**Rescue research robot with manipulator arm**

**Who and why**
- A small workshop builds it for university groups who study urban search and rescue. They drive it by tether through damaged buildings, look, talk to casualties and move objects. They refit it often, so access and repair matter.

**Volume and cost**
- 25 a year
- Parts and labour under €15,000 each

**Vehicle**
- Six wheels
- Passes a 750 mm clear doorway; at most 1.2 m long over the wheels
- Under 150 kg
- At least 0.5 m/s; turns on the spot on dry concrete (friction 0.8) with its payload
- 100 mm ground clearance
- 24 V on board; two hours at a mean draw of 350 W

**Arm**
- Carries 15 kg, held 800 mm ahead of the front wheels, without tipping
- Picks up from the floor and sets down at 1.5 m
- Grasps objects up to 150 mm across
- If power fails, neither vehicle nor load may move

**Senses and voice**
- Paired forward cameras, a view of the gripper, lamps, two-way sound

**Must fit**
- The groups' control tether: round M23 plug, 12 contacts
- A standard hard hat, about 220 x 310 mm, worn on top so that people recognise a helper
- A 60 m coil of twin line, paid out by hand to a casualty

**Environment and safety**
- Dust, rubble, puddles 50 mm deep; no immersion
- Latching emergency stop to IEC 60947-5-5 that cuts every drive, at least 0.5 m above the floor wherever the arm stands

---

**What the loads ask for**

I budget 120 kg. A rough sum of the links comes nearer 133 kg, so I size the drives for 133 kg plus the 15 kg payload: 1,450 N on the floor. Two cases govern: the turn on the spot, and 15 kg at full stretch.

**Six wheels, two motors**

Three 330 mm tyres a side at 360 mm pitch make 1,050 mm, and 650 mm over the tread passes the door. In a spin the corner wheels scrub sideways while the middle ones only push. Balancing those forces at friction 0.8, each side needs about 69 N m. Four wheels at the same outer axles would need about 76 N m and leave the belly unsupported.

Six hub motors would mean six gearboxes, six brakes and six controller channels, which would take too much of the €15,000. I take two wheelchair-type gearmotors of 350 W and 23 N m. A 12:40 chain stage gives 23 x 40/12 = 77 N m, or 74 after losses, and 36 rpm: 0.6 m/s. Two more loops with 16-tooth sprockets link each side's axles. At the 115 N m peak such a loop pulls 115/0.0326 = 3.5 kN.

The sprockets stand outside the hull, where chains can be changed, so each axle overhangs its bearing. Hands can reach the chains there, so they need removable guards; the room beside the tyres is still to be worked out. On the rear axle the outer bearing sees about 8 kN: 3.5 kN and 1.4 kN of chain pull, levered over the 70 mm to the inner bearing. A 6305 carries 11.6 kN static. Its milled housing has a spigot that takes the pull into the hull wall. The inner end runs in a self-aligning flange unit, so the welded rail needn't be exact. Idlers in the lower runs are set by a screw reached through the floor.

**An arm pushed by screws**

The shoulder sits at the tail, 430 mm up, so the hull's weight balances the reach. From there 750 mm to the elbow, 756 mm to the wrist and 300 mm of extension put the payload 1.03 m ahead of the tyres. Payload and outer links then tip with about 250 N m about the front axle. The rest holds back with about 450 N m, of which the batteries low in the rear half give some 120.

At that stretch the payload loads the shoulder with 15 x 9.81 x 1.98 = 291 N m, and the arm's own weight adds about as much: 580 N m. A rotary gearbox of that size is costly and needs a brake. Stock ball screw actuators of 4,500 N with load brakes, pushing 236 to 265 mm from the pivot, need only 1.2 kN each. The elbow needs about 280 N m. Its lever shrinks to 73 mm with the forearm fully up, so two jacks push 1.9 kN each. One alone would run at 3.8 of its 4.5 kN, with little left for a jolt, so the elbow gets a pair like the shoulder. Current limits hold the joints to 1,800 and 650 N m.

The legs are 35 mm square S355 tube, and both pivots are 20 mm chromed shafts in bronze bushes. Between the legs the forearm carries a 40 mm boom tube on one side and a camera arm on the other.

**Sliding, bending and gripping**

A 30 x 3 mm tube of 42CrMo4 slides in the boom. At full stroke about 190 N m bends it at the mouth. The keyway weakens it there to about 1,360 mm³, which gives 140 MPa. The guides then press with 1.2 and 1.4 kN, so at friction 0.2 they drag with some 520 N; the trapezoidal screw pushes 1,000 N and locks itself.

A gearmotor on the wrist axis would widen the wrist. I lay a 3,500 N in-line actuator above the slide instead, driving a round rack and a 17-tooth pinion of module 2: 3,500 x 0.017 = 59.5 N m, rated at 50. The payload, held level 226 mm from the axis, needs 33, and the claw's own weight a few more. Pushing rubble could break teeth, so the claw hangs on a friction clutch set to slip at 58 N m.

Roll is rated at 13 N m, enough for 15 kg held 88 mm off the axis. For the grip, an M8 screw pulls a crosshead with 2,800 N. Each finger gets half on a 19 mm lever, and 1,400 x 18.8/108 makes about 240 N at the pad before friction. Holding 15 kg on rubber at 0.7 takes 105 N. The grip motor sits inside the roll spindle and is fed over a slip ring.

**Made without tooling**

At 25 a year no mould or die pays back. The hull is 4 mm 5052 sheet, laser-cut, bent and welded, with slots that locate the inner rails; the decks are 3 mm and the folded boxes 2 mm. Arm parts are sawn tube with laser-cut lugs. Pivot bores are reamed after welding, because welding pulls them out of line. Turning, milling and hobbing go mostly into axles, housings, wrist and claw. Cut edges that hands meet are broken by tumbling or, on large sheets, by a 0.3 mm chamfer.

**Power, wires and people**

Two sealed 12 V, 35 Ah batteries feed a contactor through an 80 A fuse. A bought controller drives the wheels, two boards of four bridges each drive the arm, and a command board reads the joints. Arm cables run outside with loops at the joints, so a group can replace one without opening a tube. Every socket on the hull is coded against wrong plugs, and the tether's M23 socket is on the rear plate.

The head carries two cameras in its face, a third camera and a lamp above them, and the hard hat. A second lamp and camera on the forearm look ahead past the gripper, which the head's cameras should see from above. A horn and a microphone carry voice, and the line reel turns on the right leg. The stop button goes on the audio box on the lower arm, where it stays between 0.62 and 0.77 m up.

**Putting it together**

The hull is welded and painted first, then takes axles, motors, chains, batteries and shoulder jacks. The decks close it; arm, slide, wrist and claw follow, and the wheels go on near the end. For a battery change the rear plate tips back, the two loom plugs and the four plugs on the electronics box's sides come off, and the rear deck slides out with the electronics on it.

**Check against the brief**

- Doorway and length: met, 651 and 1,050 mm.
- Mass under 150 kg: met by estimate, 120 to 133 kg; to be weighed.
- Speed: met, 0.6 m/s.
- Turn on the spot: not shown at the rated torque. It takes 69 of 74 N m with the weight even on six wheels, but 76 if the middle wheels carry nothing, which only the 115 N m peak covers. The new gearmotors called for below must be rated above 76 at the wheel. Skid steering also wears tyres.
- Ground clearance of 100 mm: missed. The floor clears 112 mm at its screw heads and the tensioners' covers 103 mm, but the chain on the 40-tooth sprocket hangs to 78 mm beside each rear wheel. That is the price of the reduction, so part of it must move into dearer gearmotors, with sprockets small enough for chain and guard to clear 100 mm. Much below 24 teeth they mustn't go: there the chain already pulls 115/0.0487 = 2.4 kN instead of 1.4, and the rear axle's outer bearing sees about 9.3 of its 11.6 kN.
- Two hours at 350 W: missed by my estimate. The nominal 840 Wh gives 2.4 h, but lead-acid at this rate yields about 70 %, or 1.7 h. I took them as cheap and sealed, but lithium iron phosphate ones of the same size must replace them: 2 x 12.8 x 35 = 896 Wh, of which two hours take 78 %. Whether their built-in protection lets both wheel motors draw their peak current is still to be checked. They cost more and weigh less, but even without the batteries' 120 N m the robot wouldn't tip: 450 - 120 = 330 N m still holds against 250.
- 15 kg at 800 mm without tipping: met by calculation, out to 1.03 m on level ground.
- Floor and 1.5 m: met; the elbow comes down to 0.68 m, where a forearm slope of 42° puts the fingertips on the floor, and the wrist rises to 1.8 m.
- Grasp of 150 mm: met, at least 185 mm between the pads.
- Power failure: wheels, jacks, extension, wrist and grip hold by brakes or self-locking screws. The wheel brakes give 2 x 25 x 40/12 = 167 N m a side, and the tyres slide at 96. Roll has only its 531:1 gearing, which doesn't lock itself, so its motor must get a spring brake, in a taller claw; to be tested.
- Paired cameras, lamps, sound, hat and line: met.
- Tether: the M23 socket has 12 contacts, but its key is drawn at 80°. The buyer must say how the groups' plug is coded, and the socket must match.
- View of the gripper: to be tested. It depends on the head cameras' lenses, as the forearm camera sits 349 mm to one side of the claw. They must be chosen to take in the fingertips, 21° below their axis as drawn.
- Puddles: met for still water, since the lowest chain stands at 78 mm. Splashes and dust: to be tested, because the folded boxes have open corner gaps; these must be sealed first. Rubble: not shown, as stones can jam the open chains; to be driven over once the guards are on.
- Emergency stop: height met; the cut-off of every drive is to be tested on blocks. The button latches, but its entry in the model doesn't name IEC 60947-5-5, so it must be ordered to that.
- Cost: not costed. Two drive motors, stock actuators and tool-free sheet and tube serve it; the dearer gearmotors and batteries and the roll brake count against it. All must be priced before release.

Other trade-offs: after a clutch slip the operator must turn the claw plumb again, because the sensor reads the actuator. The claw's whole load passes through a 2 mm housing wall; that stays open until its stress is worked out, and the wall must be thickened if it's too high. The lower arm stops at 72°, before its stop button would meet the whip aerial. The wheels have no encoders, so distance must come from the cameras.

The model that follows has none of the changes that I call for above; all of them must be made before its release.

design.py (build123d, millimetres) builds the pieces and their assembly, and ends with product, the parts list, where each made piece names the folder of its shop programs. Its other words: bodies: what moves as one, the first standing still; joins: how the copies of a body hold; joints: a tree, each at 0 in the pose drawn; stops: copies that meet at the end of a range; loops: pins that close a linkage; couples: gears, screws, belts and cables; rolls: how it runs on the floor; cables: drawn only; order: each copy with the way it comes from, and how far; show: about six seconds of the product at work; along: threaded on before the wire is fixed; bends: pressed aside as the other moves; yearly: how many are made in a year; spec: the ratings, loads, sizes and flows of such a product; drives: what moves each axis; tools: tool points with their payload. Part 1 of 6:

FILE: design.py
"""Six-wheeled, tethered rescue research robot with a twin-forearm manipulator.

x is the robot's right, y forward, z up; the origin lies on the floor under the middle axle.
"""
from collections import namedtuple
from functools import cache
from math import acos, asin, atan2, cos, degrees, hypot, pi, radians, sin, sqrt, tan

from build123d import *


X, Y, Z = Vector(1, 0, 0), Vector(0, 1, 0), Vector(0, 0, 1)
SIDES = (1, -1)
CUT = Mode.SUBTRACT
EDGE_BREAK = 0.3  # the chamfer on cut edges that a hand meets, where a piece is too large to tumble

# ---------------------------------------------------------------- hull
HULL_X, PLATE, PLATE_R = 170, 4, 5
INSIDE_X = HULL_X - PLATE
TAIL_Y, CREASE_Y, NOSE_Y, SEAM_Y = -451, 200, 485, -100
FLOOR_Z, DECK_Z, NOSE_Z, TAIL_Z = 115, 315, 232, 447
BILGE_Z = FLOOR_Z + PLATE
REAR_PLATE_Z = (145, 419)
KEEL = [(TAIL_Y, REAR_PLATE_Z[0]), (-421, FLOOR_Z), (420, FLOOR_Z), (NOSE_Y, 185)]  # underside
GUSSET_Y = (-190, -405)
DECK_T, DECK_W, DECK_SCREW_X = 3, 2 * INSIDE_X - 1, 156
NOSE_SLOPE = degrees(atan2(DECK_Z - NOSE_Z, NOSE_Y - CREASE_Y))
DECK_SCREW_Y, REAR_DECK_SCREW_Y, SLOPE_SCREWS = (-43, 171), (-390, -260, -129), (65, 250)
LEDGE_W, LEDGE_H, LEDGE_Y, NOSE_LEDGE_Y = 20, 12, (-447, 186), (10, 280)
TAIL_SCREW_Z, TAIL_SCREW_X = (162, 349), (-100, 0, 100)
RAIL_X, RAIL_TOP, RAIL_Y, NOSE_RAIL_Y = 72, 200, (-415, 52), (305, 415)
RAIL_TAB, RAIL_TAB_Y, NOSE_RAIL_TAB_Y, DRAIN_AT = 24, (-390, 27), (325, 395), (120, -300)
PIVOT_PAD = (44, 34, 10)
SHOULDER_X = HULL_X + PIVOT_PAD[2]
NOSE_CARD, NOSE_CARD_Y = (200, 240), 162
TIE_AT, TIE_L = (103, 281), 2 * INSIDE_X - 0.4
REST_AT, REST_PITCH = (-28, 246), 50
TRAY_SCREWS, TRAY_X, TRAY_Y, TRAY_Z = [(312, 243), (370, 235)], INSIDE_X - 0.3, (270, 385), 203
BRACKET_T, BRACKET_BOLTS = 4, [(-428, 378), (-398, 378)]
TETHER_AT, KEY_AT, RESET_AT, FUSES_AT = (-130, 300), (-145, 186), (131, 233), [(-77, 245), (-77, 220), (-77, 186)]
ISOLATOR_AT, ISOLATOR_NECK, ISOLATOR_SCREWS = (112, 190), 22, 44
RATING_PLATE, RATING_PLATE_AT = (48, 20), (-128, 229)
MAST_AT, MAST_SCREWS = (-126, -472), [(-105, -433), (-70, -433)]
AERIAL_AT = (-225, -432, 408)
TRANSMITTER_AT, TRANSMITTER_SCREWS = (197, -391, 405), [(-37, 30), (-7, 30)]

# ---------------------------------------------------------------- wheels and chains
TYRE_R, WHEELBASE, WHEEL_X, STUDS = 165, 360, 275, 34
AXLE_Y, AXLE_D = (-WHEELBASE, 0, WHEELBASE), 20
AXLE_START, COLLAR_END, AXLE_SEAT_END, AXLE_END = 78, 177, 290, 318
KEY_W, KEY_DEEP, KEY_TOP, AXLE_KEY = 6, 3.5, 12.8, (179, 279)  # DIN 6885 for a 20 mm shaft
RIM_T, RIM_R, RIM_BORE = 1.5, 3, 36
RIM_LINE = [(RIM_BORE / 2, 0), (46, 0), (74, 24), (76, 41), (83, 45)]  # the tyre's side of a 6 inch rim
HUB_FLANGE, VALVE_HOLE = (84, 5), 11.5  # for a TR412 valve
BEARING_BOLTS, BEARING_FOOT = 71, 8  # flange unit KFL004
AXLE_BEARING, BEARING_SEAT, COLLAR_D, AXLE_TAPER = (25, 62, 17), (150, 167), 32, (130, 144)  # 6305
HOUSING, HOUSING_START, HOUSING_SPIGOT, HOUSING_SCREWS = 72, 144, 68, 58
HOUSING_RELIEF, HOUSING_MOUTH, LEAD_IN = (54, 0.5), COLLAR_D + 1, 0.5
AXLE_GROOVE, HOUSING_GROOVE = (23.9, 1.3), (65, 2.15)  # diameter and width, to DIN 471 for 25 mm and DIN 472 for 62 mm
CHAIN_PITCH, ROLLER_D = 12.7, 8.5  # ISO 606 08B-1
MOTOR_TEETH, DRIVE_TEETH, AXLE_TEETH = 12, 40, 16
SPROCKET_L, TOOTH_PLANE = 26, 7
HUB_X = (COLLAR_END + 2 * SPROCKET_L, 292)
MOTOR_SHAFT_END = COLLAR_END + SPROCKET_L - INSIDE_X - 0.5
MOTOR_AT, MOTOR_BOLTS = (-231, 222), 70  # a new chain of 50 links is taut here
MOTOR_TRAVEL = (-3, 8)  # back to close the chain, forward for 2 % of wear
MOTOR_WASHER = (6.4, 18, 1.6)  # ISO 7093 M6, bridging the slots in the wall
TENSIONERS, TAKE_UP = [(-150, 134), (210, 134)], (-2, 22)  # a new chain of 73 links is taut here; up for 1 % of wear
IDLER_TEETH, IDLER_BEARING, IDLER_HUB, IDLER_SLEEVE_D = 12, (12, 32, 10), (18, 14), 34  # 6201 with a wide inner ring
TENSIONER_SLOT, TENSIONER_PIN, ADJUSTER_Y = 12.5, 20, 19  # the pin stands over the bolt, the adjusting screw ahead of it
TENSIONER_COVER_T, TENSIONER_PAD_T, TENSIONER_NUT_T = 3, 8, 12
BATTERY, BATTERY_Y = (130, 195, 165), (-316, -95)  # size U1
BATTERY_PAN, BATTERY_Z, BATTERY_STOP_Y, BATTERY_BOLT_X = (423, 137, 20), BILGE_Z + 2, sum(BATTERY_Y) / 2, 14
BATTERY_STOP, STOP_SCREW_X = (124, 25, 30), 45

# ---------------------------------------------------------------- electronics
SHEET, LIP, PILOT, PANEL_HOLE, GROMMET_HOLE = 2, 18, 2.7, 12.3, 20
CORNER_GAP = 0.5  # between the walls of a folded box
EBOX, EBOX_Y = (292, 296, 61), -251
EBOX_FEET, EBOX_WAYS = (240, 250), [(112, -80), (-112, -80)]
LOOM_D, LOOM_SCREWS, LOOM_ENDS = 40, 36, (-36, 10)  # M40 round connector; the backs of plug and socket from its flange
CLEAT, CLEAT_Y, LID_SCREW_IN = 20, (45, -45), 12
SELECTOR, SELECTOR_AT = (40, 64), (116, -1)
FRONT_SOCKET_X, SMALL_SOCKET_X, SIDE_SOCKET_Y, SOCKET_Z = (22, -28, -122), 122, (38, 68), 31
PILOT_LAMPS = [(-3, 45), (-3, 32)]
# No plug fits another's socket: each pair has its own insert, and a coding key at its own angle from the master key
M23_CODES = {"Tether": (80, (9, 3, 0)), "Claw": (140, (11, 5, 0)), "Arm": (200, (11, 5, 1)), "Charging": (260, (5, 0, 1))}  # angle, contacts by ring
M12_CODES = {"A": 60, "B": 110, "D": 160, "L": 225, "T": 275}  # each coding of IEC 61076-2 stands as such a key
POWER_LOOM_CODE, SIGNAL_LOOM_CODE = 100, 220
MOTOR_BOARD, MOTOR_BOARD_Y, COMMAND_BOARD, COMMAND_BOARD_Y = (176, 76), (72, -14), (160, 70), -93
MOTOR_SUPPLY_AT, RIBBON_AT, CHANNEL_AT = (-76, 15), (6, -28), [(-46 + 35 * k, 30) for k in range(4)]
COMMAND_PLUGS = {"supply": (-60, 25), "lifts": (-20, 28), "tools": (16, 28), "tether": (-61, -28), "radio": (-47, -28), "lamps": (-33, -28),
                 "drive": (-12, -28), "stop": (38, -28), "reset": (51, -28), "shoulder": (43, 28), "elbow": (60, 28), "claw": (73, -2)}
BOARD_T, BOARD_EDGE, STANDOFF = 2, 5, 10
CONVERTER_AT, CONVERTER_SCREWS = (10, -75), 106
LID_CARD, LID_CARD_AT = (112, 84), (10, 26)
CONTROLLER_AT, CONTACTOR_AT, FUSE_AT, FUSE_BLOCK_AT = (0, 322), (-110, 360), (110, 315), (-110, 287)
CONTROLLER_SCREWS, SWITCHGEAR_SCREWS = 112, 62

# ---------------------------------------------------------------- lower arm: y across the legs, z along them
SHOULDER, LEAN = (-425, 430), 22
LEG, LEG_WALL, LEG_X, LEG_L, LEG_HEEL = 35, 2.5, 145, 700, 17
KNEE, STUB_L, STUB_NOSE, TUBE_R = 58, 87, 22, 3
CROSS_BAR_Z = (318, 650)
PIVOT_D, BOSS_D, BOSS_L, BUSH_D, BUSH_FLANGE = 20, 28, 38, 23, 1.5
LUG_T, EYE_D, CLEVIS_W = 10, 13, 30
SHOULDER_JACK_X, JACK_FOOT, ROD_PIN = 75, (150, 160), (8, 265)
ELBOW_JACK_X, JACK_PIN, WEB_PIN = 60, (-17, 372), (75, -60)
JACK_BOX, JACK_MOTOR_AT, SHOULDER_TUBE_END, ELBOW_TUBE_END = (24, 100), (-12, 64), 330, 280
# The jacks' travels from the pose to their end switches. The shoulder's trips before the stop button would meet the whip aerial.
# The elbow's trips at 27 degrees, 5 before the boom would meet the cross bar
SHOULDER_TRAVEL, ELBOW_TRAVEL = [-200, 20], [-76, 39]
AUDIO_BOX, AUDIO_BOX_X, AUDIO_BOX_Z, PACKER_T, AUDIO_BOLT_X = (338, 132, 72), -31, 312, 15, 106
AUDIO_WAY_AT, RADIO_AT, SPLITTER_X, SPLITTER, SPLITTER_SCREWS = (-148, 0), (-90, 31), -99, (32, 40, 20), 42
AUDIO_SCREW_X, AUDIO_SIDE_SCREWS = 83, [(s * 36, 41) for s in SIDES]
STOP_AT, STOP_BARREL, STOP_HOLE = (30, 21), 22, 22.3  # on the audio box's left end; the hole is that of IEC 60947-5-1
HORN_AT, HORN_TILT, HORN_FORK, FORK_T, HORN_SCREWS = (-25, -205, 382), 48, 98, 3, 50
PLACARD, PLACARD_AT = (200, 275), (-13, 207)
REEL_AT, REEL_D, REEL_X, REEL_CORE_L, REEL_SCREW_R, CRANK_R = (-93, 414), 185, 174, 67, 21, 70
REEL_SPRING_GAP = 1.4
TAPPED_BOSS = (10, 8)  # for the microphone's screw
MICROPHONE_Z, CABLE_TIES = 655, [(-1, 150), (-1, 600), (-1, 680), (1, 555)]

# ---------------------------------------------------------------- forearm: y along it, from the elbow
RISE = 7.5
MEMBER_X, BOOM_Z, FRAME_Z, FRAME, FRAME_WALL = 102, 62, 47, 30, 2
BOOM_D, BOOM_BORE, BOOM_Y = 40, 35, (-215, 300)  # cold-drawn tube to EN 10305-1, ordered by its bore, which holds +-0.15
BOOM_SEAT, BOOM_SEATS = 35.3, [(BOOM_Y[0], -5), (180, BOOM_Y[1])]  # ground from each end to past the welds
CAMERA_ARM_Y, CROSS_MEMBER_Y = (-50, 645), (-35, 210)
ELBOW_HUB_D, ELBOW_HUB_L, HUB_SCREW_X = 30, 248, 95
SLIDE_D, SLIDE_BORE, SLIDE_Y, STROKE, GUIDE_KEY_Y, NUT_PIN_Y = 30, 24, (-170, 710), 300, 262, -155
NUT_SEAT, NUT_SPAN = 24.5, (-15, 25)  # reamed for the lead nut
GUIDE_BOSS, GUIDE_KEY, KEY_TIP_R, MOUTH_GUIDE_L = (20, 68, 12), (6, 54, 16), 13.3, 74
KEY_PIN_R, KEY_PINS = 24, (-15, 15)
SPINE_X, SPINE_Y, SPINE_T = -10, (-50, 290), 6
JUNCTION_BOX, JUNCTION_Y, JUNCTION_SCREWS = (68, 130, 56), 256, 30
JUNCTION_TAB_Z, JUNCTION_EARTHS, SKIRT_EARTH = 11, [(28, 44), (41, 44)], (13, 19)
POST, POST_Y, POST_TOP = 40, -70, 165
HEAD, HEAD_Y, SKIRT, HEAD_PLATE, HEAD_SCREWS = (315, 170, 97), -37, (225, 140, 27), (100, 100, 5), 76
POD, POD_WALL, POD_FRONT, LAMP_L, CAMERA_L = 70, 4, 4, 74, 94
POD_SCREWS, BEZEL_SCREW_R, POD_MOUNT = 54, 28.5, (20, 50)
HEAD_POD_X, HEAD_POD_Y, EYE_X = 38, 140, 41
HEAD_SWITCH_AT, VIDEO_PLUGS_AT, HEAD_WAY_AT, EYE_Z = (-124, -50), [(-98, -54), (-72, -54)], (-134, 40), 50
FACE_SCREWS, FACE_LIGHTS = [(s * 69, 16) for s in SIDES], [(0, 30), (0, 79)]
ARM_POD_X, ARM_POD_Y, ARM_POD_Z, CAMERA_BOLT_Y = -183, 662, 91, (585, 628)
HAT_AT, HAT_TILT = (0, 85, 177), 27
# rows of the hat: height, half width, back and front
HAT_ROWS = [(0, 111, -166, 143), (9, 108, -160, 139), (20, 105, -145, 135), (34, 103, -134, 132), (55, 98, -125, 126),
            (80, 88, -112, 113), (105, 72, -92, 93), (125, 52, -66, 67), (138, 30, -38, 39), (143, 12, -15, 16)]

# ---------------------------------------------------------------- wrist and claw
WRIST_Y, WRIST_RISE, MOTOR_PLATE_Y, MOTOR_PLATE_T, CABLE_EYE_AT = 752, 16, 490, 12, (46, -4)
WRIST_MODULE, WRIST_TEETH, WRIST_FACE, WRIST_RANGE = 2, 17, 22, [-5, 185]
WRIST_PITCH_R, RACK_PITCH = WRIST_MODULE * WRIST_TEETH / 2, pi * WRIST_MODULE
RACK_D, RACK_OFFSET, RACK_SPAN, RACK_FLAT, RACK_GAPS = 22, 21, (-51, 57), -23, range(-2, 10)
PUSH_ROD_D, PUSH_ROD_END, RACK_PIN_AT, NOSE_THREAD = 14, -31, -41, (24, 1.5, 20)
NOSE_NUT_H, NOSE_SPARE = 12, 3  # the lock nut, and the free thread behind it
RACK_GUIDE_D, RACK_GUIDE_SPAN = 28, (-126, 73)
ACTUATOR_RISE, ACTUATOR_D, ACTUATOR_TAIL_Y, STEADY_HOLE = WRIST_RISE + RACK_OFFSET, 38, 285, 33
CROSS_TUBE_D, CROSS_TUBE_Z, CAP_RIM = 45, (-66, 24), (48, 4)
CROSS_TUBE_BORE, CAP_SPIGOT, CAP_POCKET, WRIST_BUSH_L, END_PLAY = 40, 15, 12, 10, 0.4
SPIGOT_D, SPIGOT_L, SPIGOT_PIN_Y, CLAMP_BORE = 24.5, 50, (672, 696), SLIDE_D + 0.1
FLANGE_D, FLANGE_T = 60, 5
FLANGE_BOSS_D, FLANGE_BOSS_END, FLANGE_PIN_Z, BOSS_FLATS, WRIST_SHAFT_END = 32, 44, 36, 27, 50
CLUTCH_D, LINING_T, THRUST_T, CLUTCH_GAP, BACKING_T, CLUTCH_SCREWS = 54, 2, 4, 1, 4, 32
DISC_SPRING, DISC_SPRING_H, WRIST_GROOVE = (20.4, 40, 2.25), 2.7, (19, 1.3)  # DIN 2093 A 40 as fitted, and DIN 471 for 20 mm
ROLL_BEARING, PINION_BEARING = (35, 47, 7), (15, 28, 7)  # 6807 and 6902
WRIST_BACKLASH, ROLL_BACKLASH = 0.1, 0.08
K5, PIN_HOLE = 0.01, 4.97  # oversize of a pressed bearing seat, and the reamer for a pressed 5 mm pin
CLAW_X, CLAW, CLAW_Y, CLAW_Z = 64, (65, 90), -15, (-81, 36)
ROLL_MODULE, SPINDLE_TEETH, PINION_TEETH, GEAR_FACE = 1, 52, 30, 10
ROLL_OFFSET = ROLL_MODULE * (SPINDLE_TEETH + PINION_TEETH) / 2
BLOCK_Z, BLOCK_H, BLOCK_SCREW_Y = -68, 25, (20, -26)
MOTOR_SEAT, MOTOR_SEAT_Y, PINION_BEARING_Z, PINION_GROOVE = 19, -24.8, (0, 9), (14.3, 1.1)  # the groove to DIN 471 for 15 mm
ROLL_GEARMOTOR, ROLL_MOTOR_PILOT, ROLL_MOTOR_SCREWS, ROLL_SHAFT_L = (32, 72), 14, 18, 25
ADAPTER_T, ADAPTER_SCREWS = 3, [(s * 23, -8) for s in SIDES]
HOME_SWITCH_AT, MAGNET_R, GRIP_MOTOR = (23, -33), 40, (28, 92)
SLIP_RING_SIZE, SLIP_RING_Z, SLIP_RING_SCREWS, DRIVING_PIN_R = (28, 10), 26, 36, 8
RING_BRACKET_SCREWS, GRIP_PLUG = [(0, 18), (0, 6)], (5, 7, 4)
HAND_Z, PALM, CHEEK_T, CHEEK_H = -84, (114, 25, 12), 3, 64
CHEEK_SCREW_X = 26
PALM_SCREWS, GRIP_MOTOR_SCREWS = (34, 15), 14
FINGER_PIVOT, CHEEK_STAY, FINGER_T, TIP_T = (30, -34), (0, -56), 6, 12
LEVER, LEVER_ANGLE, LINK_L, LINK_T, CROSSHEAD_PIN = 19, 8, 14, 5, 14
LEVER_PIN = (FINGER_PIVOT[0] - LEVER * cos(radians(LEVER_ANGLE)), FINGER_PIVOT[1] - LEVER * sin(radians(LEVER_ANGLE)))
CROSSHEAD_Z = LEVER_PIN[1] + sqrt(LINK_L ** 2 - (CROSSHEAD_PIN - LEVER_PIN[0]) ** 2)
TIP_SCREW, TIP_PIN = (42, -98), (26, -84)
PAD_FACE, PAD_SEAT, PAD_RIBS = [(35, -116), (18, -136), (18, -148)], [(22, -148), (22, -138), (38, -119)], (6, 3)

COARSE = {3: 0.5, 4: 0.7, 5: 0.8, 6: 1, 8: 1.25, 10: 1.5, 12: 1.75, 16: 2}


# ================================================================ features
# A machined hole: how is "drill", "tap", "ream" or "flat" (a flat bottom); sink is a countersink's diameter, fine a fine thread's pitch.
Bore = namedtuple("Bore", "at along d depth how blind sink fine", defaults=("drill", False, 0, 0))


def on(point, axis=Z, across=None):
    """The place at a point whose z is the axis."""
    return Plane(origin=point, x_dir=across, z_dir=axis).location


def grid(a, b, centre=(0, 0)):
    return [(centre[0] + i * a / 2, centre[1] + j * b / 2) for i in SIDES for j in SIDES]


def ring(radius, count, start=90):
    return [(radius * cos(radians(start + k * 360 / count)), radius * sin(radians(start + k * 360 / count))) for k in range(count)]


def block(x, y, z, mode=Mode.ADD, r=0, about=Axis.Z):
    """A box between limits, with the edges along one axis rounded."""
    box = Solid.make_box(abs(x[1] - x[0]), abs(y[1] - y[0]), abs(z[1] - z[0]), Plane((min(x), min(y), min(z))))
    add(box.fillet(r, box.edges().filter_by(about)) if r else box, mode=mode)


def both(size):
    return (-size / 2, size / 2)


def rod(start, along, d, length, mode=Mode.ADD):
    with Locations(on(start, along)):
        Cylinder(d / 2, length, align=(Align.CENTER, Align.CENTER, Align.MIN), mode=mode)


def prism(points, span, plane=Plane.XY, r=0, mode=Mode.ADD):
    """An outline extruded over a span; a third number in a point is that corner's own radius."""
    with BuildSketch(plane.offset(span[0])) as outline:
        with BuildLine():
            Polyline([p[:2] for p in points], close=True)
        make_face()
        for p in points:
            if radius := (p[2] if len(p) > 2 else r):
                fillet(outline.vertices().sort_by_distance((*p[:2], 0))[0], radius)
    extrude(outline.sketch, span[1] - span[0], dir=plane.z_dir, mode=mode)


def turned(points, mode=Mode.ADD):
    """A section of (radius, z) revolved about z; a third number rounds that corner."""
    with BuildSketch(Plane.XZ) as section:
        with BuildLine():
            Polyline([p[:2] for p in points], close=True)
        make_face()
        for p in points:
            if len(p) > 2:
                fillet(section.vertices().sort_by_distance((*p[:2], 0))[0], p[2])
    revolve(section.sketch, Axis.Z, mode=mode)


def hexagon(flats, span, mode=Mode.ADD):
    prism(ring(flats / sqrt(3), 6, 0), span, mode=mode)


def pierce(points, d, plane=Plane.XY, span=(-30, 30)):
    """Plain holes through sheet."""
    with BuildSketch(plane.offset(span[0])) as holes:
        with Locations(*points):
            Circle(d / 2)
    extrude(holes.sketch, span[1] - span[0], mode=CUT)


def slots(points, width, length, plane=Plane.XY, span=(-30, 30), angle=0, mode=CUT):
    with BuildSketch(plane.offset(span[0])) as holes:
        with Locations(*points):
            SlotOverall(length, width, rotation=angle)
    extrude(holes.sketch, span[1] - span[0], mode=mode)


def pitch_of(bore):
    return bore.fine or COARSE[bore.d]


def drilled(bore):
    """Diameter and depth of the drill that goes before a tap or reamer."""
    if bore.how == "tap":
        return round(bore.d - pitch_of(bore) + 0.01, 1), bore.depth + 2 * pitch_of(bore) * bore.blind
    return round(bore.d - (bore.how == "ream") * (0.2 if bore.d <= 13 else 0.5), 1), bore.depth


def drill(bores):
    for bore in bores:
        rod(bore.at, bore.along, bore.d, bore.depth, CUT)
        mouth = Plane(bore.at, z_dir=bore.along)
        if bore.blind:
            d, depth = drilled(bore)
            rod(bore.at, bore.along, d, depth, CUT)
            add(Solid.make_cone(d / 2, 0, 0.3 * d, mouth.offset(depth)), mode=CUT)
        if bore.sink:
            add(Solid.make_cone(bore.sink / 2, 0, bore.sink / 2, mouth), mode=CUT)


def thicken_line(points, t, r):
    """The section of a sheet that lies to the left of a line, with bends of inside radius r."""
    line = [Vector(*p) for p in points]
    left = [Z.cross(b - a).normalized() for a, b in zip(line, line[1:])]
    near, far = [], []
    for p, a, b in zip(line, left[:1] + left, left + left[-1:]):
        q, turn = p + (a + b) * (t / (1 + a.dot(b))), a.cross(b).Z
        near.append((p.X, p.Y, r + t * (turn > 0)) if turn else (p.X, p.Y))
        far.append((q.X, q.Y, r + t * (turn < 0)) if turn else (q.X, q.Y))
    return near + far[::-1]


def bent(points, t, span, plane, r=None):
    prism(thicken_line(points, t, r or t), span, plane)


def tray(length, width, height, lip=LIP):
    """A folded box; the two walls along x turn in as lips for the lid."""
    x, y, bend = length / 2, width / 2, 2 * SHEET
    walls = [(-y, height), (-y, 0), (y, 0), (y, height)]
    bent([(lip - y, height), *walls, (y - lip, height)] if lip else walls, SHEET, both(length - 2 * (SHEET + CORNER_GAP)), Plane.YZ)
    for s in SIDES:
        block((s * (x - bend), s * x), both(width), (0, bend + 1), CUT)
    bent([(-x, height), (-x, 0), (x, 0), (x, height)], SHEET, both(width - 2 * bend), Plane.XZ)
    for s in SIDES:
        block((s * (x - SHEET), s * x), both(width), (bend + 1, height))


def lid_screws(box):
    return grid(box[0] - 2 * LID_SCREW_IN, box[1] - LIP - 5)


def lid(box, screws):
    block(both(box[0]), both(box[1]), (0, SHEET), r=2)
    pierce(screws, 4)


def box_tube(w, h, wall, span, r=TUBE_R):
    block(both(w), both(h), span, r=r)
    block(both(w - 2 * wall), both(h - 2 * wall), span, CUT, r=max(r - wall, 0))


def gear(module, teeth, span, backlash):
    """Involute teeth of 20 degrees, one of them on +x."""
    pitch_r, pressure = module * teeth / 2, radians(20)
    base, root, tip = pitch_r * cos(pressure), pitch_r - 1.25 * module, pitch_r + module
    radii = [root + (tip - root) * k / 5 for k in range(6)]

    def flank(radius, k, side):
        roll = acos(min(base / radius, 1))
        half = pi / (2 * teeth) - backlash / (2 * pitch_r) + tan(pressure) - pressure - tan(roll) + roll
        angle = 2 * pi * k / teeth + side * half
        return radius * cos(angle), radius * sin(angle)

    with BuildSketch(Plane.XY.offset(span[0])) as outline:
        with BuildLine():
            for k in range(teeth):
                Spline([flank(r, k, -1) for r in radii])
                RadiusArc(flank(tip, k, -1), flank(tip, k, 1), -tip)
                Spline([flank(r, k, 1) for r in radii[::-1]])
                Line(flank(root, k, 1), flank(root, k + 1, -1))
        make_face()
    extrude(outline.sketch, span[1] - span[0], dir=Z)


def keyway(span, width=KEY_W, top=KEY_TOP):
    block((0, top), both(width), span, CUT)


SLOPE = Pos(0, CREASE_Y, DECK_Z) * Rot(-NOSE_SLOPE, 0, 0)
BOX = Pos(0, EBOX_Y, DECK_Z)
ARM = Pos(0, *SHOULDER) * Rot(-LEAN, 0, 0)
STUB = ARM * Pos(0, 0, LEG_L) * Rot(-KNEE, 0, 0)
AUDIO = ARM * on((AUDIO_BOX_X, -LEG / 2 - PACKER_T, AUDIO_BOX_Z), -Y, X)
REEL = ARM * on((REEL_X, *REEL_AT), X, Y) * Rot(0, 0, 15)
FORE = Pos((STUB * Pos(0, 0, STUB_L)).position) * Rot(RISE, 0, 0)
BOOM = FORE * on((MEMBER_X, 0, BOOM_Z), Y, X)
JUNCTION = FORE * on((SPINE_X, JUNCTION_Y, BOOM_Z + SPINE_T), Z, Y)
NECK = FORE * Pos(0, POST_Y, POST_TOP) * Rot(-RISE, 0, 0)
SKULL = NECK * Pos(0, HEAD_Y, HEAD_PLATE[2] + SHEET)
WRIST = FORE * on((MEMBER_X, WRIST_Y, BOOM_Z + WRIST_RISE), X, Y)
RACK = WRIST * on((0, RACK_OFFSET, 0), X, -Y)
CLAW_AT = FORE * Pos(MEMBER_X + CLAW_X, WRIST_Y, BOOM_Z + WRIST_RISE) * Rot(-RISE, 0, 0)
HAND = CLAW_AT * Pos(0, 0, HAND_Z)


def spot(frame, x=0, y=0, z=0):
    return (frame * Pos(x, y, z)).position


def way(frame, axis=Z):
    return spot(frame, *axis) - spot(frame)


# ================================================================ hull
def bearing_bolts(axles):
    return [(y + s * BEARING_BOLTS / 2, TYRE_R) for y in axles for s in SIDES]


HOUSING_FIXINGS = [at for y in AXLE_Y for at in grid(HOUSING_SCREWS, HOUSING_SCREWS, (y, TYRE_R))]
HULL_SIDE_HOLES = [Bore((PLATE / 2, *SHOULDER), -X, PIVOT_D, PLATE, "ream")]
PIVOT_PAD_BORE = [Bore((0, 0, PIVOT_PAD[2]), -Z, PIVOT_D, PIVOT_PAD[2], "ream", sink=PIVOT_D + 1)]
PIVOT_PAD_HOLES = [Bore((PIVOT_PAD[0] / 2, 0, PIVOT_PAD[2] / 2), -X, 5, 13, "tap")]


def tensioner_slot(y, z, low, plane=Plane.XY):
    """The way of a tensioner's bolt and pin."""
    high = TAKE_UP[1] + TENSIONER_PIN
    slots([(y, z + (low + high) / 2)], TENSIONER_SLOT, TENSIONER_SLOT + high - low, plane, angle=90)


def make_hull_side():
    with BuildPart() as p:
        top = [(NOSE_Y, NOSE_Z), (CREASE_Y, DECK_Z), (GUSSET_Y[0], DECK_Z, 20), (GUSSET_Y[1], TAIL_Z, 20), (TAIL_Y, TAIL_Z)]
        prism(KEEL + top, both(PLATE), Plane.YZ)
        pierce([(y, TYRE_R) for y in AXLE_Y], HOUSING_SPIGOT + 0.2, Plane.YZ)
        pierce([TIE_AT], 9, Plane.YZ)
        drill(HULL_SIDE_HOLES)
        pierce(BRACKET_BOLTS + HOUSING_FIXINGS, 6.6, Plane.YZ)
        pierce(TRAY_SCREWS + [(REST_AT[0] + s * REST_PITCH / 2, REST_AT[1]) for s in SIDES], 6, Plane.YZ)
        middle, travel = (MOTOR_AT[0] + sum(MOTOR_TRAVEL) / 2, MOTOR_AT[1]), MOTOR_TRAVEL[1] - MOTOR_TRAVEL[0]
        slots(grid(MOTOR_BOLTS, MOTOR_BOLTS, middle), 6.6, 6.6 + travel, Plane.YZ)  # the gear motor slides to tension its chain
        slots([middle], 27, 27 + travel, Plane.YZ)
        for y, z in TENSIONERS:
            tensioner_slot(y, z, TAKE_UP[0], Plane.YZ)
    return p.part


def make_pivot_pad():
    with BuildPart() as p:
        block(both(PIVOT_PAD[0]), both(PIVOT_PAD[1]), (0, PIVOT_PAD[2]), r=8)
        drill(PIVOT_PAD_BORE + PIVOT_PAD_HOLES)
    return p.part


TENSIONER_NUT_X = INSIDE_X - TENSIONER_PAD_T - TENSIONER_NUT_T / 2
FLOOR_TAIL = (TAIL_Y + 3, REAR_PLATE_Z[0] - 3)
ADJUSTERS = [(s * TENSIONER_NUT_X, y + ADJUSTER_Y) for s in SIDES for y, _ in TENSIONERS]


def make_hull_floor():
    with BuildPart() as p:
        line = [FLOOR_TAIL, *KEEL[1:], (NOSE_Y, NOSE_Z - 4)]
        bent(line, PLATE, (-INSIDE_X, INSIDE_X), Plane.YZ, PLATE_R)
        floor = Plane.XY.offset(FLOOR_Z)
        for s in SIDES:
            for y in RAIL_TAB_Y + NOSE_RAIL_TAB_Y:
                with Locations((s * (RAIL_X + PLATE / 2), y, FLOOR_Z)):
                    Box(PLATE + 0.3, RAIL_TAB + 0.3, 3 * PLATE, mode=CUT)
            pierce([(s * STOP_SCREW_X, BATTERY_STOP_Y), (s * DRAIN_AT[0], DRAIN_AT[1])], 6.6, floor)
        pierce(ADJUSTERS, 6.2, floor)  # for the key that turns the tensioners' screws
    return p.part


def make_tail_cap():
    with BuildPart() as p:
        back, foot = TAIL_Y - PLATE, REAR_PLATE_Z[1] + 1
        bent([(TAIL_Y + 31, TAIL_Z), (back, TAIL_Z), (back, foot)], PLATE, (-118, 118), Plane.YZ, PLATE_R)
        for s in SIDES:  # the legs pass in front of these ends
            ear = [(118, foot), (HULL_X, foot), (HULL_X, TAIL_Z), (122, TAIL_Z), (122, TAIL_Z - 12), (118, TAIL_Z - 12)]
            prism([(s * x, z) for x, z in ear], (-TAIL_Y, -back), Plane.XZ)
        pierce(MAST_SCREWS, 6.4, Plane.XY.offset(TAIL_Z))
    return p.part


def rail(span, axles, tabs):
    block(both(PLATE), span, (BILGE_Z, RAIL_TOP), r=3, about=Axis.X)
    for y in tabs:
        block(both(PLATE), (y - RAIL_TAB / 2, y + RAIL_TAB / 2), (FLOOR_Z + 1, BILGE_Z))
    pierce(bearing_bolts(axles), 9, Plane.YZ)
    pierce([(y, TYRE_R) for y in axles], 32, Plane.YZ)


def make_inner_rail():
    with BuildPart() as p:
        rail(RAIL_Y, AXLE_Y[:2], RAIL_TAB_Y)
        slots([(-WHEELBASE / 2, RAIL_TOP)], 100, 250, Plane.YZ)  # lets the gear motor pass
    return p.part


def make_nose_rail():
    with BuildPart() as p:
        rail(NOSE_RAIL_Y, AXLE_Y[2:], NOSE_RAIL_TAB_Y)
    return p.part


DECK_LEDGE_HOLES = [Bore((0, y, 0), -Z, 5, LEDGE_H, "tap") for y in REAR_DECK_SCREW_Y + DECK_SCREW_Y]
NOSE_LEDGE_HOLES = [Bore((0, y, 0), -Z, 5, LEDGE_H, "tap") for y in SLOPE_SCREWS]
TAIL_BAR_HOLES = [Bore((x, 0, 0), Y, 5, LEDGE_H, "tap") for x in TAIL_SCREW_X]
BATTERY_STOP_HOLES = [*[Bore((s * BATTERY_BOLT_X, 0, BATTERY_STOP[2]), -Z, 8, BATTERY_STOP[2], "tap") for s in SIDES],
                      *[Bore((s * STOP_SCREW_X, 0, 0), Z, 6, 16, "tap", True) for s in SIDES]]
TIE_ROD_HOLES = [Bore((0, 0, s * TIE_L / 2), Z * -s, 8, 18, "tap", True) for s in SIDES]
MOTOR_REST_HOLES = [Bore((s * REST_PITCH / 2, 0, 0), Z, 5, 14, "tap") for s in SIDES]
BATTERY_CLAMP_HOLES = [Bore((s * BATTERY_BOLT_X, 0, 8), -Z, 9, 8) for s in SIDES]


def make_deck_ledge():
    with BuildPart() as p:
        block(both(LEDGE_W), LEDGE_Y, (-LEDGE_H, 0))
        drill(DECK_LEDGE_HOLES)
    return p.part


def make_nose_ledge():
    with BuildPart() as p:
        block(both(LEDGE_W), NOSE_LEDGE_Y, (-LEDGE_H, 0))
        drill(NOSE_LEDGE_HOLES)
    return p.part


def make_tail_bar():
    with BuildPart() as p:
        block((-INSIDE_X, INSIDE_X), (0, LEDGE_H), both(LEDGE_H))
        drill(TAIL_BAR_HOLES)
    return p.part


def make_battery_stop():
    with BuildPart() as p:
        block(both(BATTERY_STOP[0]), both(BATTERY_STOP[1]), (0, BATTERY_STOP[2]))
        drill(BATTERY_STOP_HOLES)
    return p.part


def make_jack_beam():
    with BuildPart() as p:
        block((-INSIDE_X, INSIDE_X), both(50), (0, 15))
    return p.part


EYE_HOLES = [Bore((0, 0, LUG_T / 2), -Z, EYE_D, LUG_T, "ream", sink=EYE_D + 1)]


def make_jack_foot():
    with BuildPart() as p:
        foot = BILGE_Z + 15 - JACK_FOOT[1]
        prism([(-20, foot), (20, foot), (13, 14, 12), (-13, 14, 12)], both(LUG_T))
        drill(EYE_HOLES)
    return p.part


def make_tie_rod():
    with BuildPart() as p:
        Cylinder(8, TIE_L)
        drill(TIE_ROD_HOLES)
    return p.part


def make_motor_rest():
    with BuildPart() as p:
        block(both(70), both(20), (0, 14))
        drill(MOTOR_REST_HOLES)
    return p.part


def make_battery_clamp():
    with BuildPart() as p:
        block(both(50), both(240), (0, 8))
        drill(BATTERY_CLAMP_HOLES)
    return p.part


JACK_SLOPE = spot(ARM, 0, *ROD_PIN) - Vector(0, *JACK_FOOT)
BOOT_Y = round(JACK_FOOT[0] + (DECK_Z - JACK_FOOT[1]) * JACK_SLOPE.Y / JACK_SLOPE.Z)
BOOT_SLOT, BOOT_SCREWS = (44, 84), [(29, 54), (-29, -54)]


def make_nose_deck():
    with BuildPart() as p:
        block(both(DECK_W), (0.7, round(hypot(NOSE_Y - CREASE_Y, DECK_Z - NOSE_Z))), (-DECK_T, 0), r=2)
        pierce([(s * DECK_SCREW_X, y) for s in SIDES for y in SLOPE_SCREWS], 6)
    return p.part


def make_middle_deck():
    with BuildPart() as p:
        block(both(DECK_W), (SEAM_Y + 0.5, CREASE_Y - 0.7), (-DECK_T, 0), r=2)
        for s in SIDES:
            pierce([(s * DECK_SCREW_X, y) for y in DECK_SCREW_Y], 6)
            slots([(s * SHOULDER_JACK_X, BOOT_Y)], *BOOT_SLOT, angle=90)
            pierce([(s * SHOULDER_JACK_X + x, BOOT_Y + y) for x, y in BOOT_SCREWS], PILOT)
    return p.part


def make_rear_deck():
    with BuildPart() as p:
        top = TAIL_SCREW_Z[1] - DECK_Z  # the rear plate's upper screws go into its flange
        bent([(SEAM_Y - 0.5, 0), (TAIL_Y + DECK_T, 0), (TAIL_Y + DECK_T, top + 12)], DECK_T, both(DECK_W), Plane.YZ, 4)
        pierce([(x, top) for x in TAIL_SCREW_X], 6.4, Plane.XZ.offset(-TAIL_Y))
        pierce([(s * DECK_SCREW_X, y) for s in SIDES for y in REAR_DECK_SCREW_Y], 6)
        pierce(grid(*EBOX_FEET, (0, EBOX_Y)), 6.4)
        pierce([(x, EBOX_Y + y) for x, y in EBOX_WAYS], LOOM_D + 22)
    return p.part


def make_boot_plate():
    with BuildPart() as p:
        block(both(76), both(128), (0, SHEET), r=3)
        slots([(0, 0)], *BOOT_SLOT, angle=90)
        pierce(BOOT_SCREWS, 4)
    return p.part


SOCKET_SCREWS, SOCKET_HOLE = 25, 21  # M23 round connector with a square flange
ISOLATOR_FIXINGS = [(ISOLATOR_AT[0] + s * ISOLATOR_SCREWS / 2, ISOLATOR_AT[1]) for s in SIDES]
REAR_PLATE_HOLES = [Bore((*at, PLATE), -Z, 3, PLATE, "tap") for at in grid(SOCKET_SCREWS, SOCKET_SCREWS, TETHER_AT)]


def make_rear_plate():
    with BuildPart() as p:
        block((-HULL_X, HULL_X), REAR_PLATE_Z, (0, PLATE), r=2)
        pierce([(x, z) for x in TAIL_SCREW_X for z in TAIL_SCREW_Z], 6)
        pierce([TETHER_AT], SOCKET_HOLE)
        pierce([KEY_AT, RESET_AT, *FUSES_AT], PANEL_HOLE)
        pierce([ISOLATOR_AT], ISOLATOR_NECK + 1)
        pierce(ISOLATOR_FIXINGS, 5.5)
        drill(REAR_PLATE_HOLES)
    return p.part


TRAY_FIXINGS = [(at[0] + s * pitch / 2, at[1]) for at, pitch in
                [(CONTROLLER_AT, CONTROLLER_SCREWS)] + [(at, SWITCHGEAR_SCREWS) for at in (CONTACTOR_AT, FUSE_AT, FUSE_BLOCK_AT)] for s in SIDES]


def make_nose_tray():
    with BuildPart() as p:
        bent([(-TRAY_X, 260), (-TRAY_X, TRAY_Z), (TRAY_X, TRAY_Z), (TRAY_X, 260)], SHEET, (-TRAY_Y[1], -TRAY_Y[0]), Plane.XZ)
        prism([(320, 260), (TRAY_Y[1], 241), (TRAY_Y[1], 260)], (-HULL_X, HULL_X), Plane.YZ, mode=CUT)
        pierce(TRAY_SCREWS, 6.4, Plane.YZ, (-HULL_X, HULL_X))
        pierce(TRAY_FIXINGS, 6.4, Plane.XY.offset(TRAY_Z))
    return p.part


def make_mast_plate():
    with BuildPart() as p:
        prism([(-142, -488), (-104, -488), (-56, -450), (-56, -420), (-118, -420), (-118, -457), (-142, -457)], (0, BRACKET_T), r=4)
        pierce(MAST_SCREWS, 5.5)
        pierce([MAST_AT], 8.5)
    return p.part


def make_aerial_bracket():
    with BuildPart() as p:
        bent([(-HULL_X, 364), (-HULL_X, AERIAL_AT[2]), (AERIAL_AT[0] - 20, AERIAL_AT[2])], BRACKET_T, (385, 450), Plane.XZ)
        pierce(BRACKET_BOLTS, 6.6, Plane.YZ.offset(-HULL_X))
        pierce([AERIAL_AT[:2]], 8.5, Plane.XY.offset(AERIAL_AT[2]))
    return p.part


def make_transmitter_bracket():
    with BuildPart() as p:
        x, y, z = TRANSMITTER_AT
        bent([(x - BRACKET_T, z + 42), (x - BRACKET_T, z + 15), (HULL_X, z - 9), (HULL_X, 364)], BRACKET_T, (385, 448), Plane.XZ)
        pierce(BRACKET_BOLTS, 6.6, Plane.YZ.offset(HULL_X))
        pierce([(y + u, z + v) for u, v in TRANSMITTER_SCREWS], 5.5, Plane.YZ.offset(x))
    return p.part


# ================================================================ wheels and their drive
AXLE_R = AXLE_D / 2 - 0.01


def make_axle():
    with BuildPart() as p:
        (start, end), seat, collar = BEARING_SEAT, (AXLE_BEARING[0] + K5) / 2, COLLAR_D / 2
        land, root, groove = AXLE_BEARING[0] / 2 - 0.05, AXLE_GROOVE[0] / 2, start - AXLE_GROOVE[1]
        turned([(0, AXLE_START), (AXLE_R - 1, AXLE_START), (AXLE_R, AXLE_START + 1), (AXLE_R, AXLE_TAPER[0]), (land, AXLE_TAPER[1]),
                (land, groove), (root, groove), (root, start), (seat, start), (seat, end), (collar, end), (collar, COLLAR_END - 0.5),
                (collar - 0.5, COLLAR_END), (AXLE_R, COLLAR_END), (AXLE_R, AXLE_SEAT_END - 1),
                (AXLE_R - 1, AXLE_SEAT_END), (8, AXLE_SEAT_END), (8, AXLE_END - 1.5), (6.5, AXLE_END), (0, AXLE_END)])
        slots([(0, sum(AXLE_KEY) / 2)], KEY_W, AXLE_KEY[1] - AXLE_KEY[0], Plane.YZ, (AXLE_D / 2 - KEY_DEEP, 15), 90)
    return p.part


def make_key(length):
    with BuildPart() as p:
        slots([(0, 0)], KEY_W, length, Plane.YZ, (AXLE_D / 2 - KEY_DEEP, AXLE_D / 2 - KEY_DEEP + KEY_W), 90, Mode.ADD)
    return p.part


def sleeve(outside, inside, span, c=0.5):
    """A ring with its four edges chamfered."""
    a, b, (z0, z1) = inside / 2, outside / 2, span
    turned([(a, z0 + c), (a + c, z0), (b - c, z0), (b, z0 + c), (b, z1 - c), (b - c, z1), (a + c, z1), (a, z1 - c)])


def make_wheel_hub():
    with BuildPart() as p:
        sleeve(RIM_BORE, AXLE_D, HUB_X, 1)
        keyway(HUB_X)
    return p.part


def make_axle_spacer():
    with BuildPart() as p:
        sleeve(34, AXLE_D, (0, SPROCKET_L))
        keyway((0, SPROCKET_L))
    return p.part


DISH = [Vector(r, 0, z) for r, z in RIM_LINE[1:3]]
VALVE = on((DISH[0] + DISH[1]) / 2, (DISH[1] - DISH[0]).cross(Y))
OUTER_RIM_HALF_HOLES = [Bore(spot(VALVE, z=RIM_T + 0.5), way(VALVE, -Z), VALVE_HOLE, RIM_T + 1)]


def make_rim_half(holes=()):
    with BuildPart() as p:
        turned(thicken_line(RIM_LINE, RIM_T, RIM_R))
        drill(holes)
    return p.part


def make_hub_flange():
    with BuildPart() as p:
        rod((0, 0, 0), Z, *HUB_FLANGE)
        pierce([(0, 0)], RIM_BORE + 0.3)
    return p.part


def make_tyre_valve():
    with BuildPart() as p:
        r = VALVE_HOLE / 2 + 0.7  # its neck is squeezed in the rim
        turned([(0, -4), (8.5, -4, 2), (8.5, 0), (r, 0), (r, RIM_T + 0.3), (7.5, RIM_T + 0.3), (4, 14), (4, 20), (5, 20), (5, 30, 2), (0, 30)])
    return p.part


def make_tyre():
    with BuildPart() as p:
        crown_r, centre = 54, TYRE_R - 60  # the tread lies on an arc about this radius

        def crown(angle, rise=0):
            return centre + (crown_r + rise) * cos(radians(angle)), (crown_r - 5 + rise) * sin(radians(angle))

        with BuildSketch(Plane.XZ):
            with BuildLine():
                Spline((84, -44), (96, -49), *[crown(a) for a in range(-75, 76, 25)], (96, 49), (84, 44))
                Polyline((84, 44), (76.6, 39), (74.6, 30), (82, 30))
                Spline((82, 30), (96, 42), *[crown(a, -6) for a in range(75, -76, -25)], (96, -42), (82, -30))
                Polyline((82, -30), (74.6, -30), (76.6, -39), (84, -44))
            make_face()
        revolve(axis=Axis.Z)
        studs = []
        for row in range(-3, 4):
            a, high = row * 22, 6 if abs(row) < 3 else 3.5
            corners = [crown(a - 9, -2), crown(a - 7.5, high), crown(a, high), crown(a + 7.5, high), crown(a + 9, -2)]
            edges = [Edge.make_three_point_arc(*[(r, 0, z) for r, z in corners[1:4]]),
                     *Wire.make_polygon([(r, 0, z) for r, z in corners[3:] + corners[:2]], close=False).edges()]
            stud = Solid.revolve(Face(Wire(edges)), 250 / STUDS, Axis.Z)
            studs += [stud.rotate(Axis.Z, (360 * (k + row % 2 / 2) - 125) / STUDS) for k in range(STUDS)]
        add(studs, clean=False)
    return p.part


def pitch_radius(teeth):
    return CHAIN_PITCH / (2 * sin(pi / teeth))


def chain_wheel(teeth, z):
    r, seat = pitch_radius(teeth), ROLLER_D / 2
    with BuildSketch(Plane.XY.offset(z)) as outline:
        Circle(r + 3)
        with PolarLocations(r, teeth):
            Circle(seat, mode=CUT)
            Polygon((-seat / 2, -seat * 0.86), (4, -7), (4, 7), (-seat / 2, seat * 0.86), align=None, mode=CUT)
    extrude(outline.sketch, 3.6, both=True)


def make_sprocket(teeth, hub):
    with BuildPart() as p:
        chain_wheel(teeth, TOOTH_PLANE)
        rod((0, 0, 0), Z, hub, SPROCKET_L)
        rod((0, 0, 0), Z, AXLE_D, SPROCKET_L, CUT)
        turned([(0, 0), (AXLE_D / 2 + 1, 0), (0, AXLE_D / 2 + 1)], CUT)
        keyway((0, SPROCKET_L))
    return p.part


def chain_pins(rear, front, tensioner):
    """The pins of a loop, anticlockwise seen from the right; a sprocket is (centre, teeth)."""
    (a, a_teeth), (b, b_teeth) = rear, front
    line = atan2(b[1] - a[1], b[0] - a[0])
    spread = asin((pitch_radius(a_teeth) - pitch_radius(b_teeth)) / hypot(b[0] - a[0], b[1] - a[1]))

    def wrap(centre, teeth, start, end):
        step, r = 2 * pi / teeth, pitch_radius(teeth)
        return [Vector(centre[0] + r * cos(k * step), centre[1] + r * sin(k * step)) for k in range(round(start / step), round(end / step) + 1)]

    corners = wrap(a, a_teeth, line + pi / 2 - spread, line + 3 * pi / 2 + spread)
    corners += [Vector(tensioner[0], tensioner[1] + pitch_radius(IDLER_TEETH))] if tensioner else []
    corners += wrap(b, b_teeth, line - pi / 2 + spread, line + pi / 2 - spread)
    runs = [(u, v, round((v - u).length / CHAIN_PITCH)) for u, v in zip(corners, corners[1:] + corners[:1])]
    return [u + (v - u) * (k / links) for u, v, links in runs for k in range(links)]

def make_chain(rear, front, tensioner=None):
    with BuildPart() as p:
        pins = chain_pins(rear, front, tensioner)
        links = [Location((u + v) / 2, degrees(atan2(v.Y - u.Y, v.X - u.X))) for u, v in zip(pins, pins[1:] + pins[:1])]
        for places, x, high in ((links[::2], 3.9, 11.4), (links[1::2], 5.4, 10.4)):
            for s in SIDES:
                with BuildSketch(Plane.YZ.offset(s * x)):
                    with Locations(*places):
                        SlotCenterToCenter(CHAIN_PITCH, high)
                extrude(amount=s * 1.5, clean=False)
        with BuildSketch(Plane.YZ):
            with Locations(*pins):
                Circle(ROLLER_D / 2 - 0.05)
        extrude(amount=3.9, both=True, clean=False)
    return p.part


INNER_CHAIN_X = COLLAR_END + TOOTH_PLANE
IDLER_X = (INNER_CHAIN_X + SPROCKET_L, INNER_CHAIN_X)  # rear and front
IDLER_SLEEVE_L = [x - IDLER_HUB[1] / 2 - HULL_X - TENSIONER_COVER_T for x in IDLER_X]
TENSIONER_COVER_HOLES = [Bore((0, TENSIONER_PIN, TENSIONER_COVER_T / 2), -Z, 12, TENSIONER_COVER_T)]
TENSIONER_NUT_HOLES = [Bore((0, 0, TENSIONER_NUT_T / 2), -Z, 12, TENSIONER_NUT_T, "tap"),
                       Bore((0, TENSIONER_PIN, TENSIONER_NUT_T / 2), -Z, 12, TENSIONER_NUT_T), Bore((ADJUSTER_Y, -4, 0), Y, 6, 16, "tap")]
HOUSING_HOLES = [Bore((*at, HOUSING_START), Z, 6, INSIDE_X - HOUSING_START, "tap") for at in grid(HOUSING_SCREWS, HOUSING_SCREWS)]


def make_tensioner():
    with BuildPart() as p:
        chain_wheel(IDLER_TEETH, 0)
        Cylinder(IDLER_BEARING[1] / 2, IDLER_BEARING[2])
        pierce([(0, 0)], IDLER_HUB[0] + 0.2)
    return p.part


def make_tensioner_hub():
    with BuildPart() as p:
        sleeve(IDLER_HUB[0], IDLER_BEARING[0] + 0.2, both(IDLER_HUB[1]), 0.3)
    return p.part


def make_tensioner_sleeve(length):
    with BuildPart() as p:
        sleeve(IDLER_SLEEVE_D, 12.2, (0, length), 0.3)
    return p.part


def make_tensioner_cover():
    with BuildPart() as p:  # it shuts the slot over the whole take-up
        block(both(36), (-31, 52), both(TENSIONER_COVER_T), r=8)
        pierce([(0, 0)], TENSIONER_SLOT)
        drill(TENSIONER_COVER_HOLES)
    return p.part


def make_tensioner_nut():
    """Slides inside the wall. A pin through the slot ties it to the cover and keeps it from turning; a screw that stands on the floor lifts it."""
    with BuildPart() as p:
        top, ear = TENSIONER_PIN + 11, ADJUSTER_Y + 8
        prism([(-12, -12), (12, -12), (12, -4, 1.5), (ear, -4), (ear, 12), (12, 12, 1.5), (12, top), (-12, top)], both(TENSIONER_NUT_T), r=3)
        drill(TENSIONER_NUT_HOLES)
    return p.part


def make_tensioner_pad():
    with BuildPart() as p:  # it stiffens the wall under the overhung idler
        foot, top = BILGE_Z - TENSIONERS[0][1], TAKE_UP[1] + TENSIONER_PIN + 16
        prism([(-30, foot), (60, foot), (35, top, 8), (-17, top, 8)], both(TENSIONER_PAD_T))
        tensioner_slot(0, 0, foot - TENSIONER_SLOT)
    return p.part


def housing_outline():
    with BuildSketch(Plane.XY.offset(HOUSING_START)) as outline:
        RectangleRounded(HOUSING, HOUSING, 7)
    return outline.sketch


def make_bearing_housing():
    """Its spigot takes the chains' pull into the hull's wall, and the V-ring runs on the spigot's face."""
    with BuildPart() as p:
        (start, end), seat, mouth = BEARING_SEAT, AXLE_BEARING[1] / 2, HOUSING_MOUTH / 2
        root, groove, relief, floor = HOUSING_GROOVE[0] / 2, start - HOUSING_GROOVE[1], HOUSING_RELIEF[0] / 2, end + HOUSING_RELIEF[1]
        extrude(housing_outline(), INSIDE_X - HOUSING_START)
        rod((0, 0, INSIDE_X), Z, HOUSING_SPIGOT, PLATE)
        chamfer(p.edges().sort_by(Axis.Z)[-1], LEAD_IN)
        turned([(0, HOUSING_START), (seat + LEAD_IN, HOUSING_START), (seat, HOUSING_START + LEAD_IN), (seat, groove), (root, groove), (root, start),
                (seat, start), (seat, end), (relief, end), (relief, floor), (mouth, floor), (mouth, HULL_X), (0, HULL_X)], CUT)
        drill(HOUSING_HOLES)
    return p.part


def make_bearing_flange():
    with BuildPart() as p:
        prism([(-9, 45, 9), (-31, 0, 28), (-9, -45, 9), (9, -45, 9), (31, 0, 28), (9, 45, 9)], (0, BEARING_FOOT))
        rod((0, 0, 0), Z, 48, 16)
        pierce([(0, 0)], 30.1)
        pierce([(0, s * BEARING_BOLTS / 2) for s in SIDES], 10)
    return p.part


def make_bearing_insert():
    with BuildPart() as p:
        sleeve(30, AXLE_D, (0, 24))
        rod((0, 0, 20), X, 5, 16, CUT)
    return p.part


def make_axle_seal():
    with BuildPart() as p:  # stretched on the axle's collar; its lip runs on the bearing housing
        r = COLLAR_D / 2
        turned([(r - 0.2, 2.5), (r - 0.2, 6), (r + 4, 6), (r + 4, 3.3), (r + 1.8, 2.6), (r + 4.5, 0.6), (r + 3.9, -0.3)])
    return p.part


def make_drive_motor(hand):
    """A right-angle gear motor; z is its output, y its motor's axis."""
    with BuildPart() as p:
        block(both(100), both(100), (-86, 0), r=12)
        for y, d, length in ((48, 70, 12), (60, 80, 140), (200, 74, 40)):  # neck, motor, brake
            rod((-28 * hand, y, -54), Y, d, length)
        pierce([(0, 0)], AXLE_D + 0.1, span=(-40, 1))
        pierce(grid(MOTOR_BOLTS, MOTOR_BOLTS), 6, span=(-14, 1))
    return p.part


def make_drive_motor_shaft():
    with BuildPart() as p:
        shoulder = COLLAR_END - INSIDE_X
        rod((0, 0, -40), Z, AXLE_D, 40 + MOTOR_SHAFT_END)
        rod((0, 0, 0.5), Z, 23, shoulder - 0.5)
        block((0, KEY_TOP - 0.3), both(KEY_W), (shoulder + 2, MOTOR_SHAFT_END - 1.5))
        rod((0, 0, MOTOR_SHAFT_END), -Z, 8, 20, CUT)
    return p.part


# ================================================================ supply and electronics
BATTERY_POSTS = [(42, s * 65) for s in SIDES]


def make_battery_pan():
    with BuildPart() as p:
        tray(*BATTERY_PAN, lip=0)
        pierce([(0, s * STOP_SCREW_X) for s in SIDES], 8)
    return p.part


def make_battery_liner():
    with BuildPart() as p:
        block(both(BATTERY_PAN[1] - 2 * SHEET), both(BATTERY_PAN[0] - 2 * SHEET), (5, 17), r=7.5)
        block(both(BATTERY[0]), both(BATTERY[1] + BATTERY_Y[1] - BATTERY_Y[0]), (5, 17), CUT, r=6)
    return p.part


def make_battery():
    with BuildPart() as p:
        block(both(BATTERY[0]), both(BATTERY[1]), (0, BATTERY[2]), r=6)
        fillet(p.edges().group_by(Axis.Z)[0], 3)
        for at in BATTERY_POSTS:
            rod((*at, BATTERY[2]), Z, 16, 14)
    return p.part


def make_terminal_cover():
    with BuildPart() as p:
        turned([(0, 0), (10.5, 0), (10.5, 16, 2), (0, 16)])
        rod((0, 0, 8), Y, 12, 16)
        rod((0, 0, 8), Y, 9, 16, CUT)
        pierce([(0, 0)], 15.6, span=(0, 14))
    return p.part
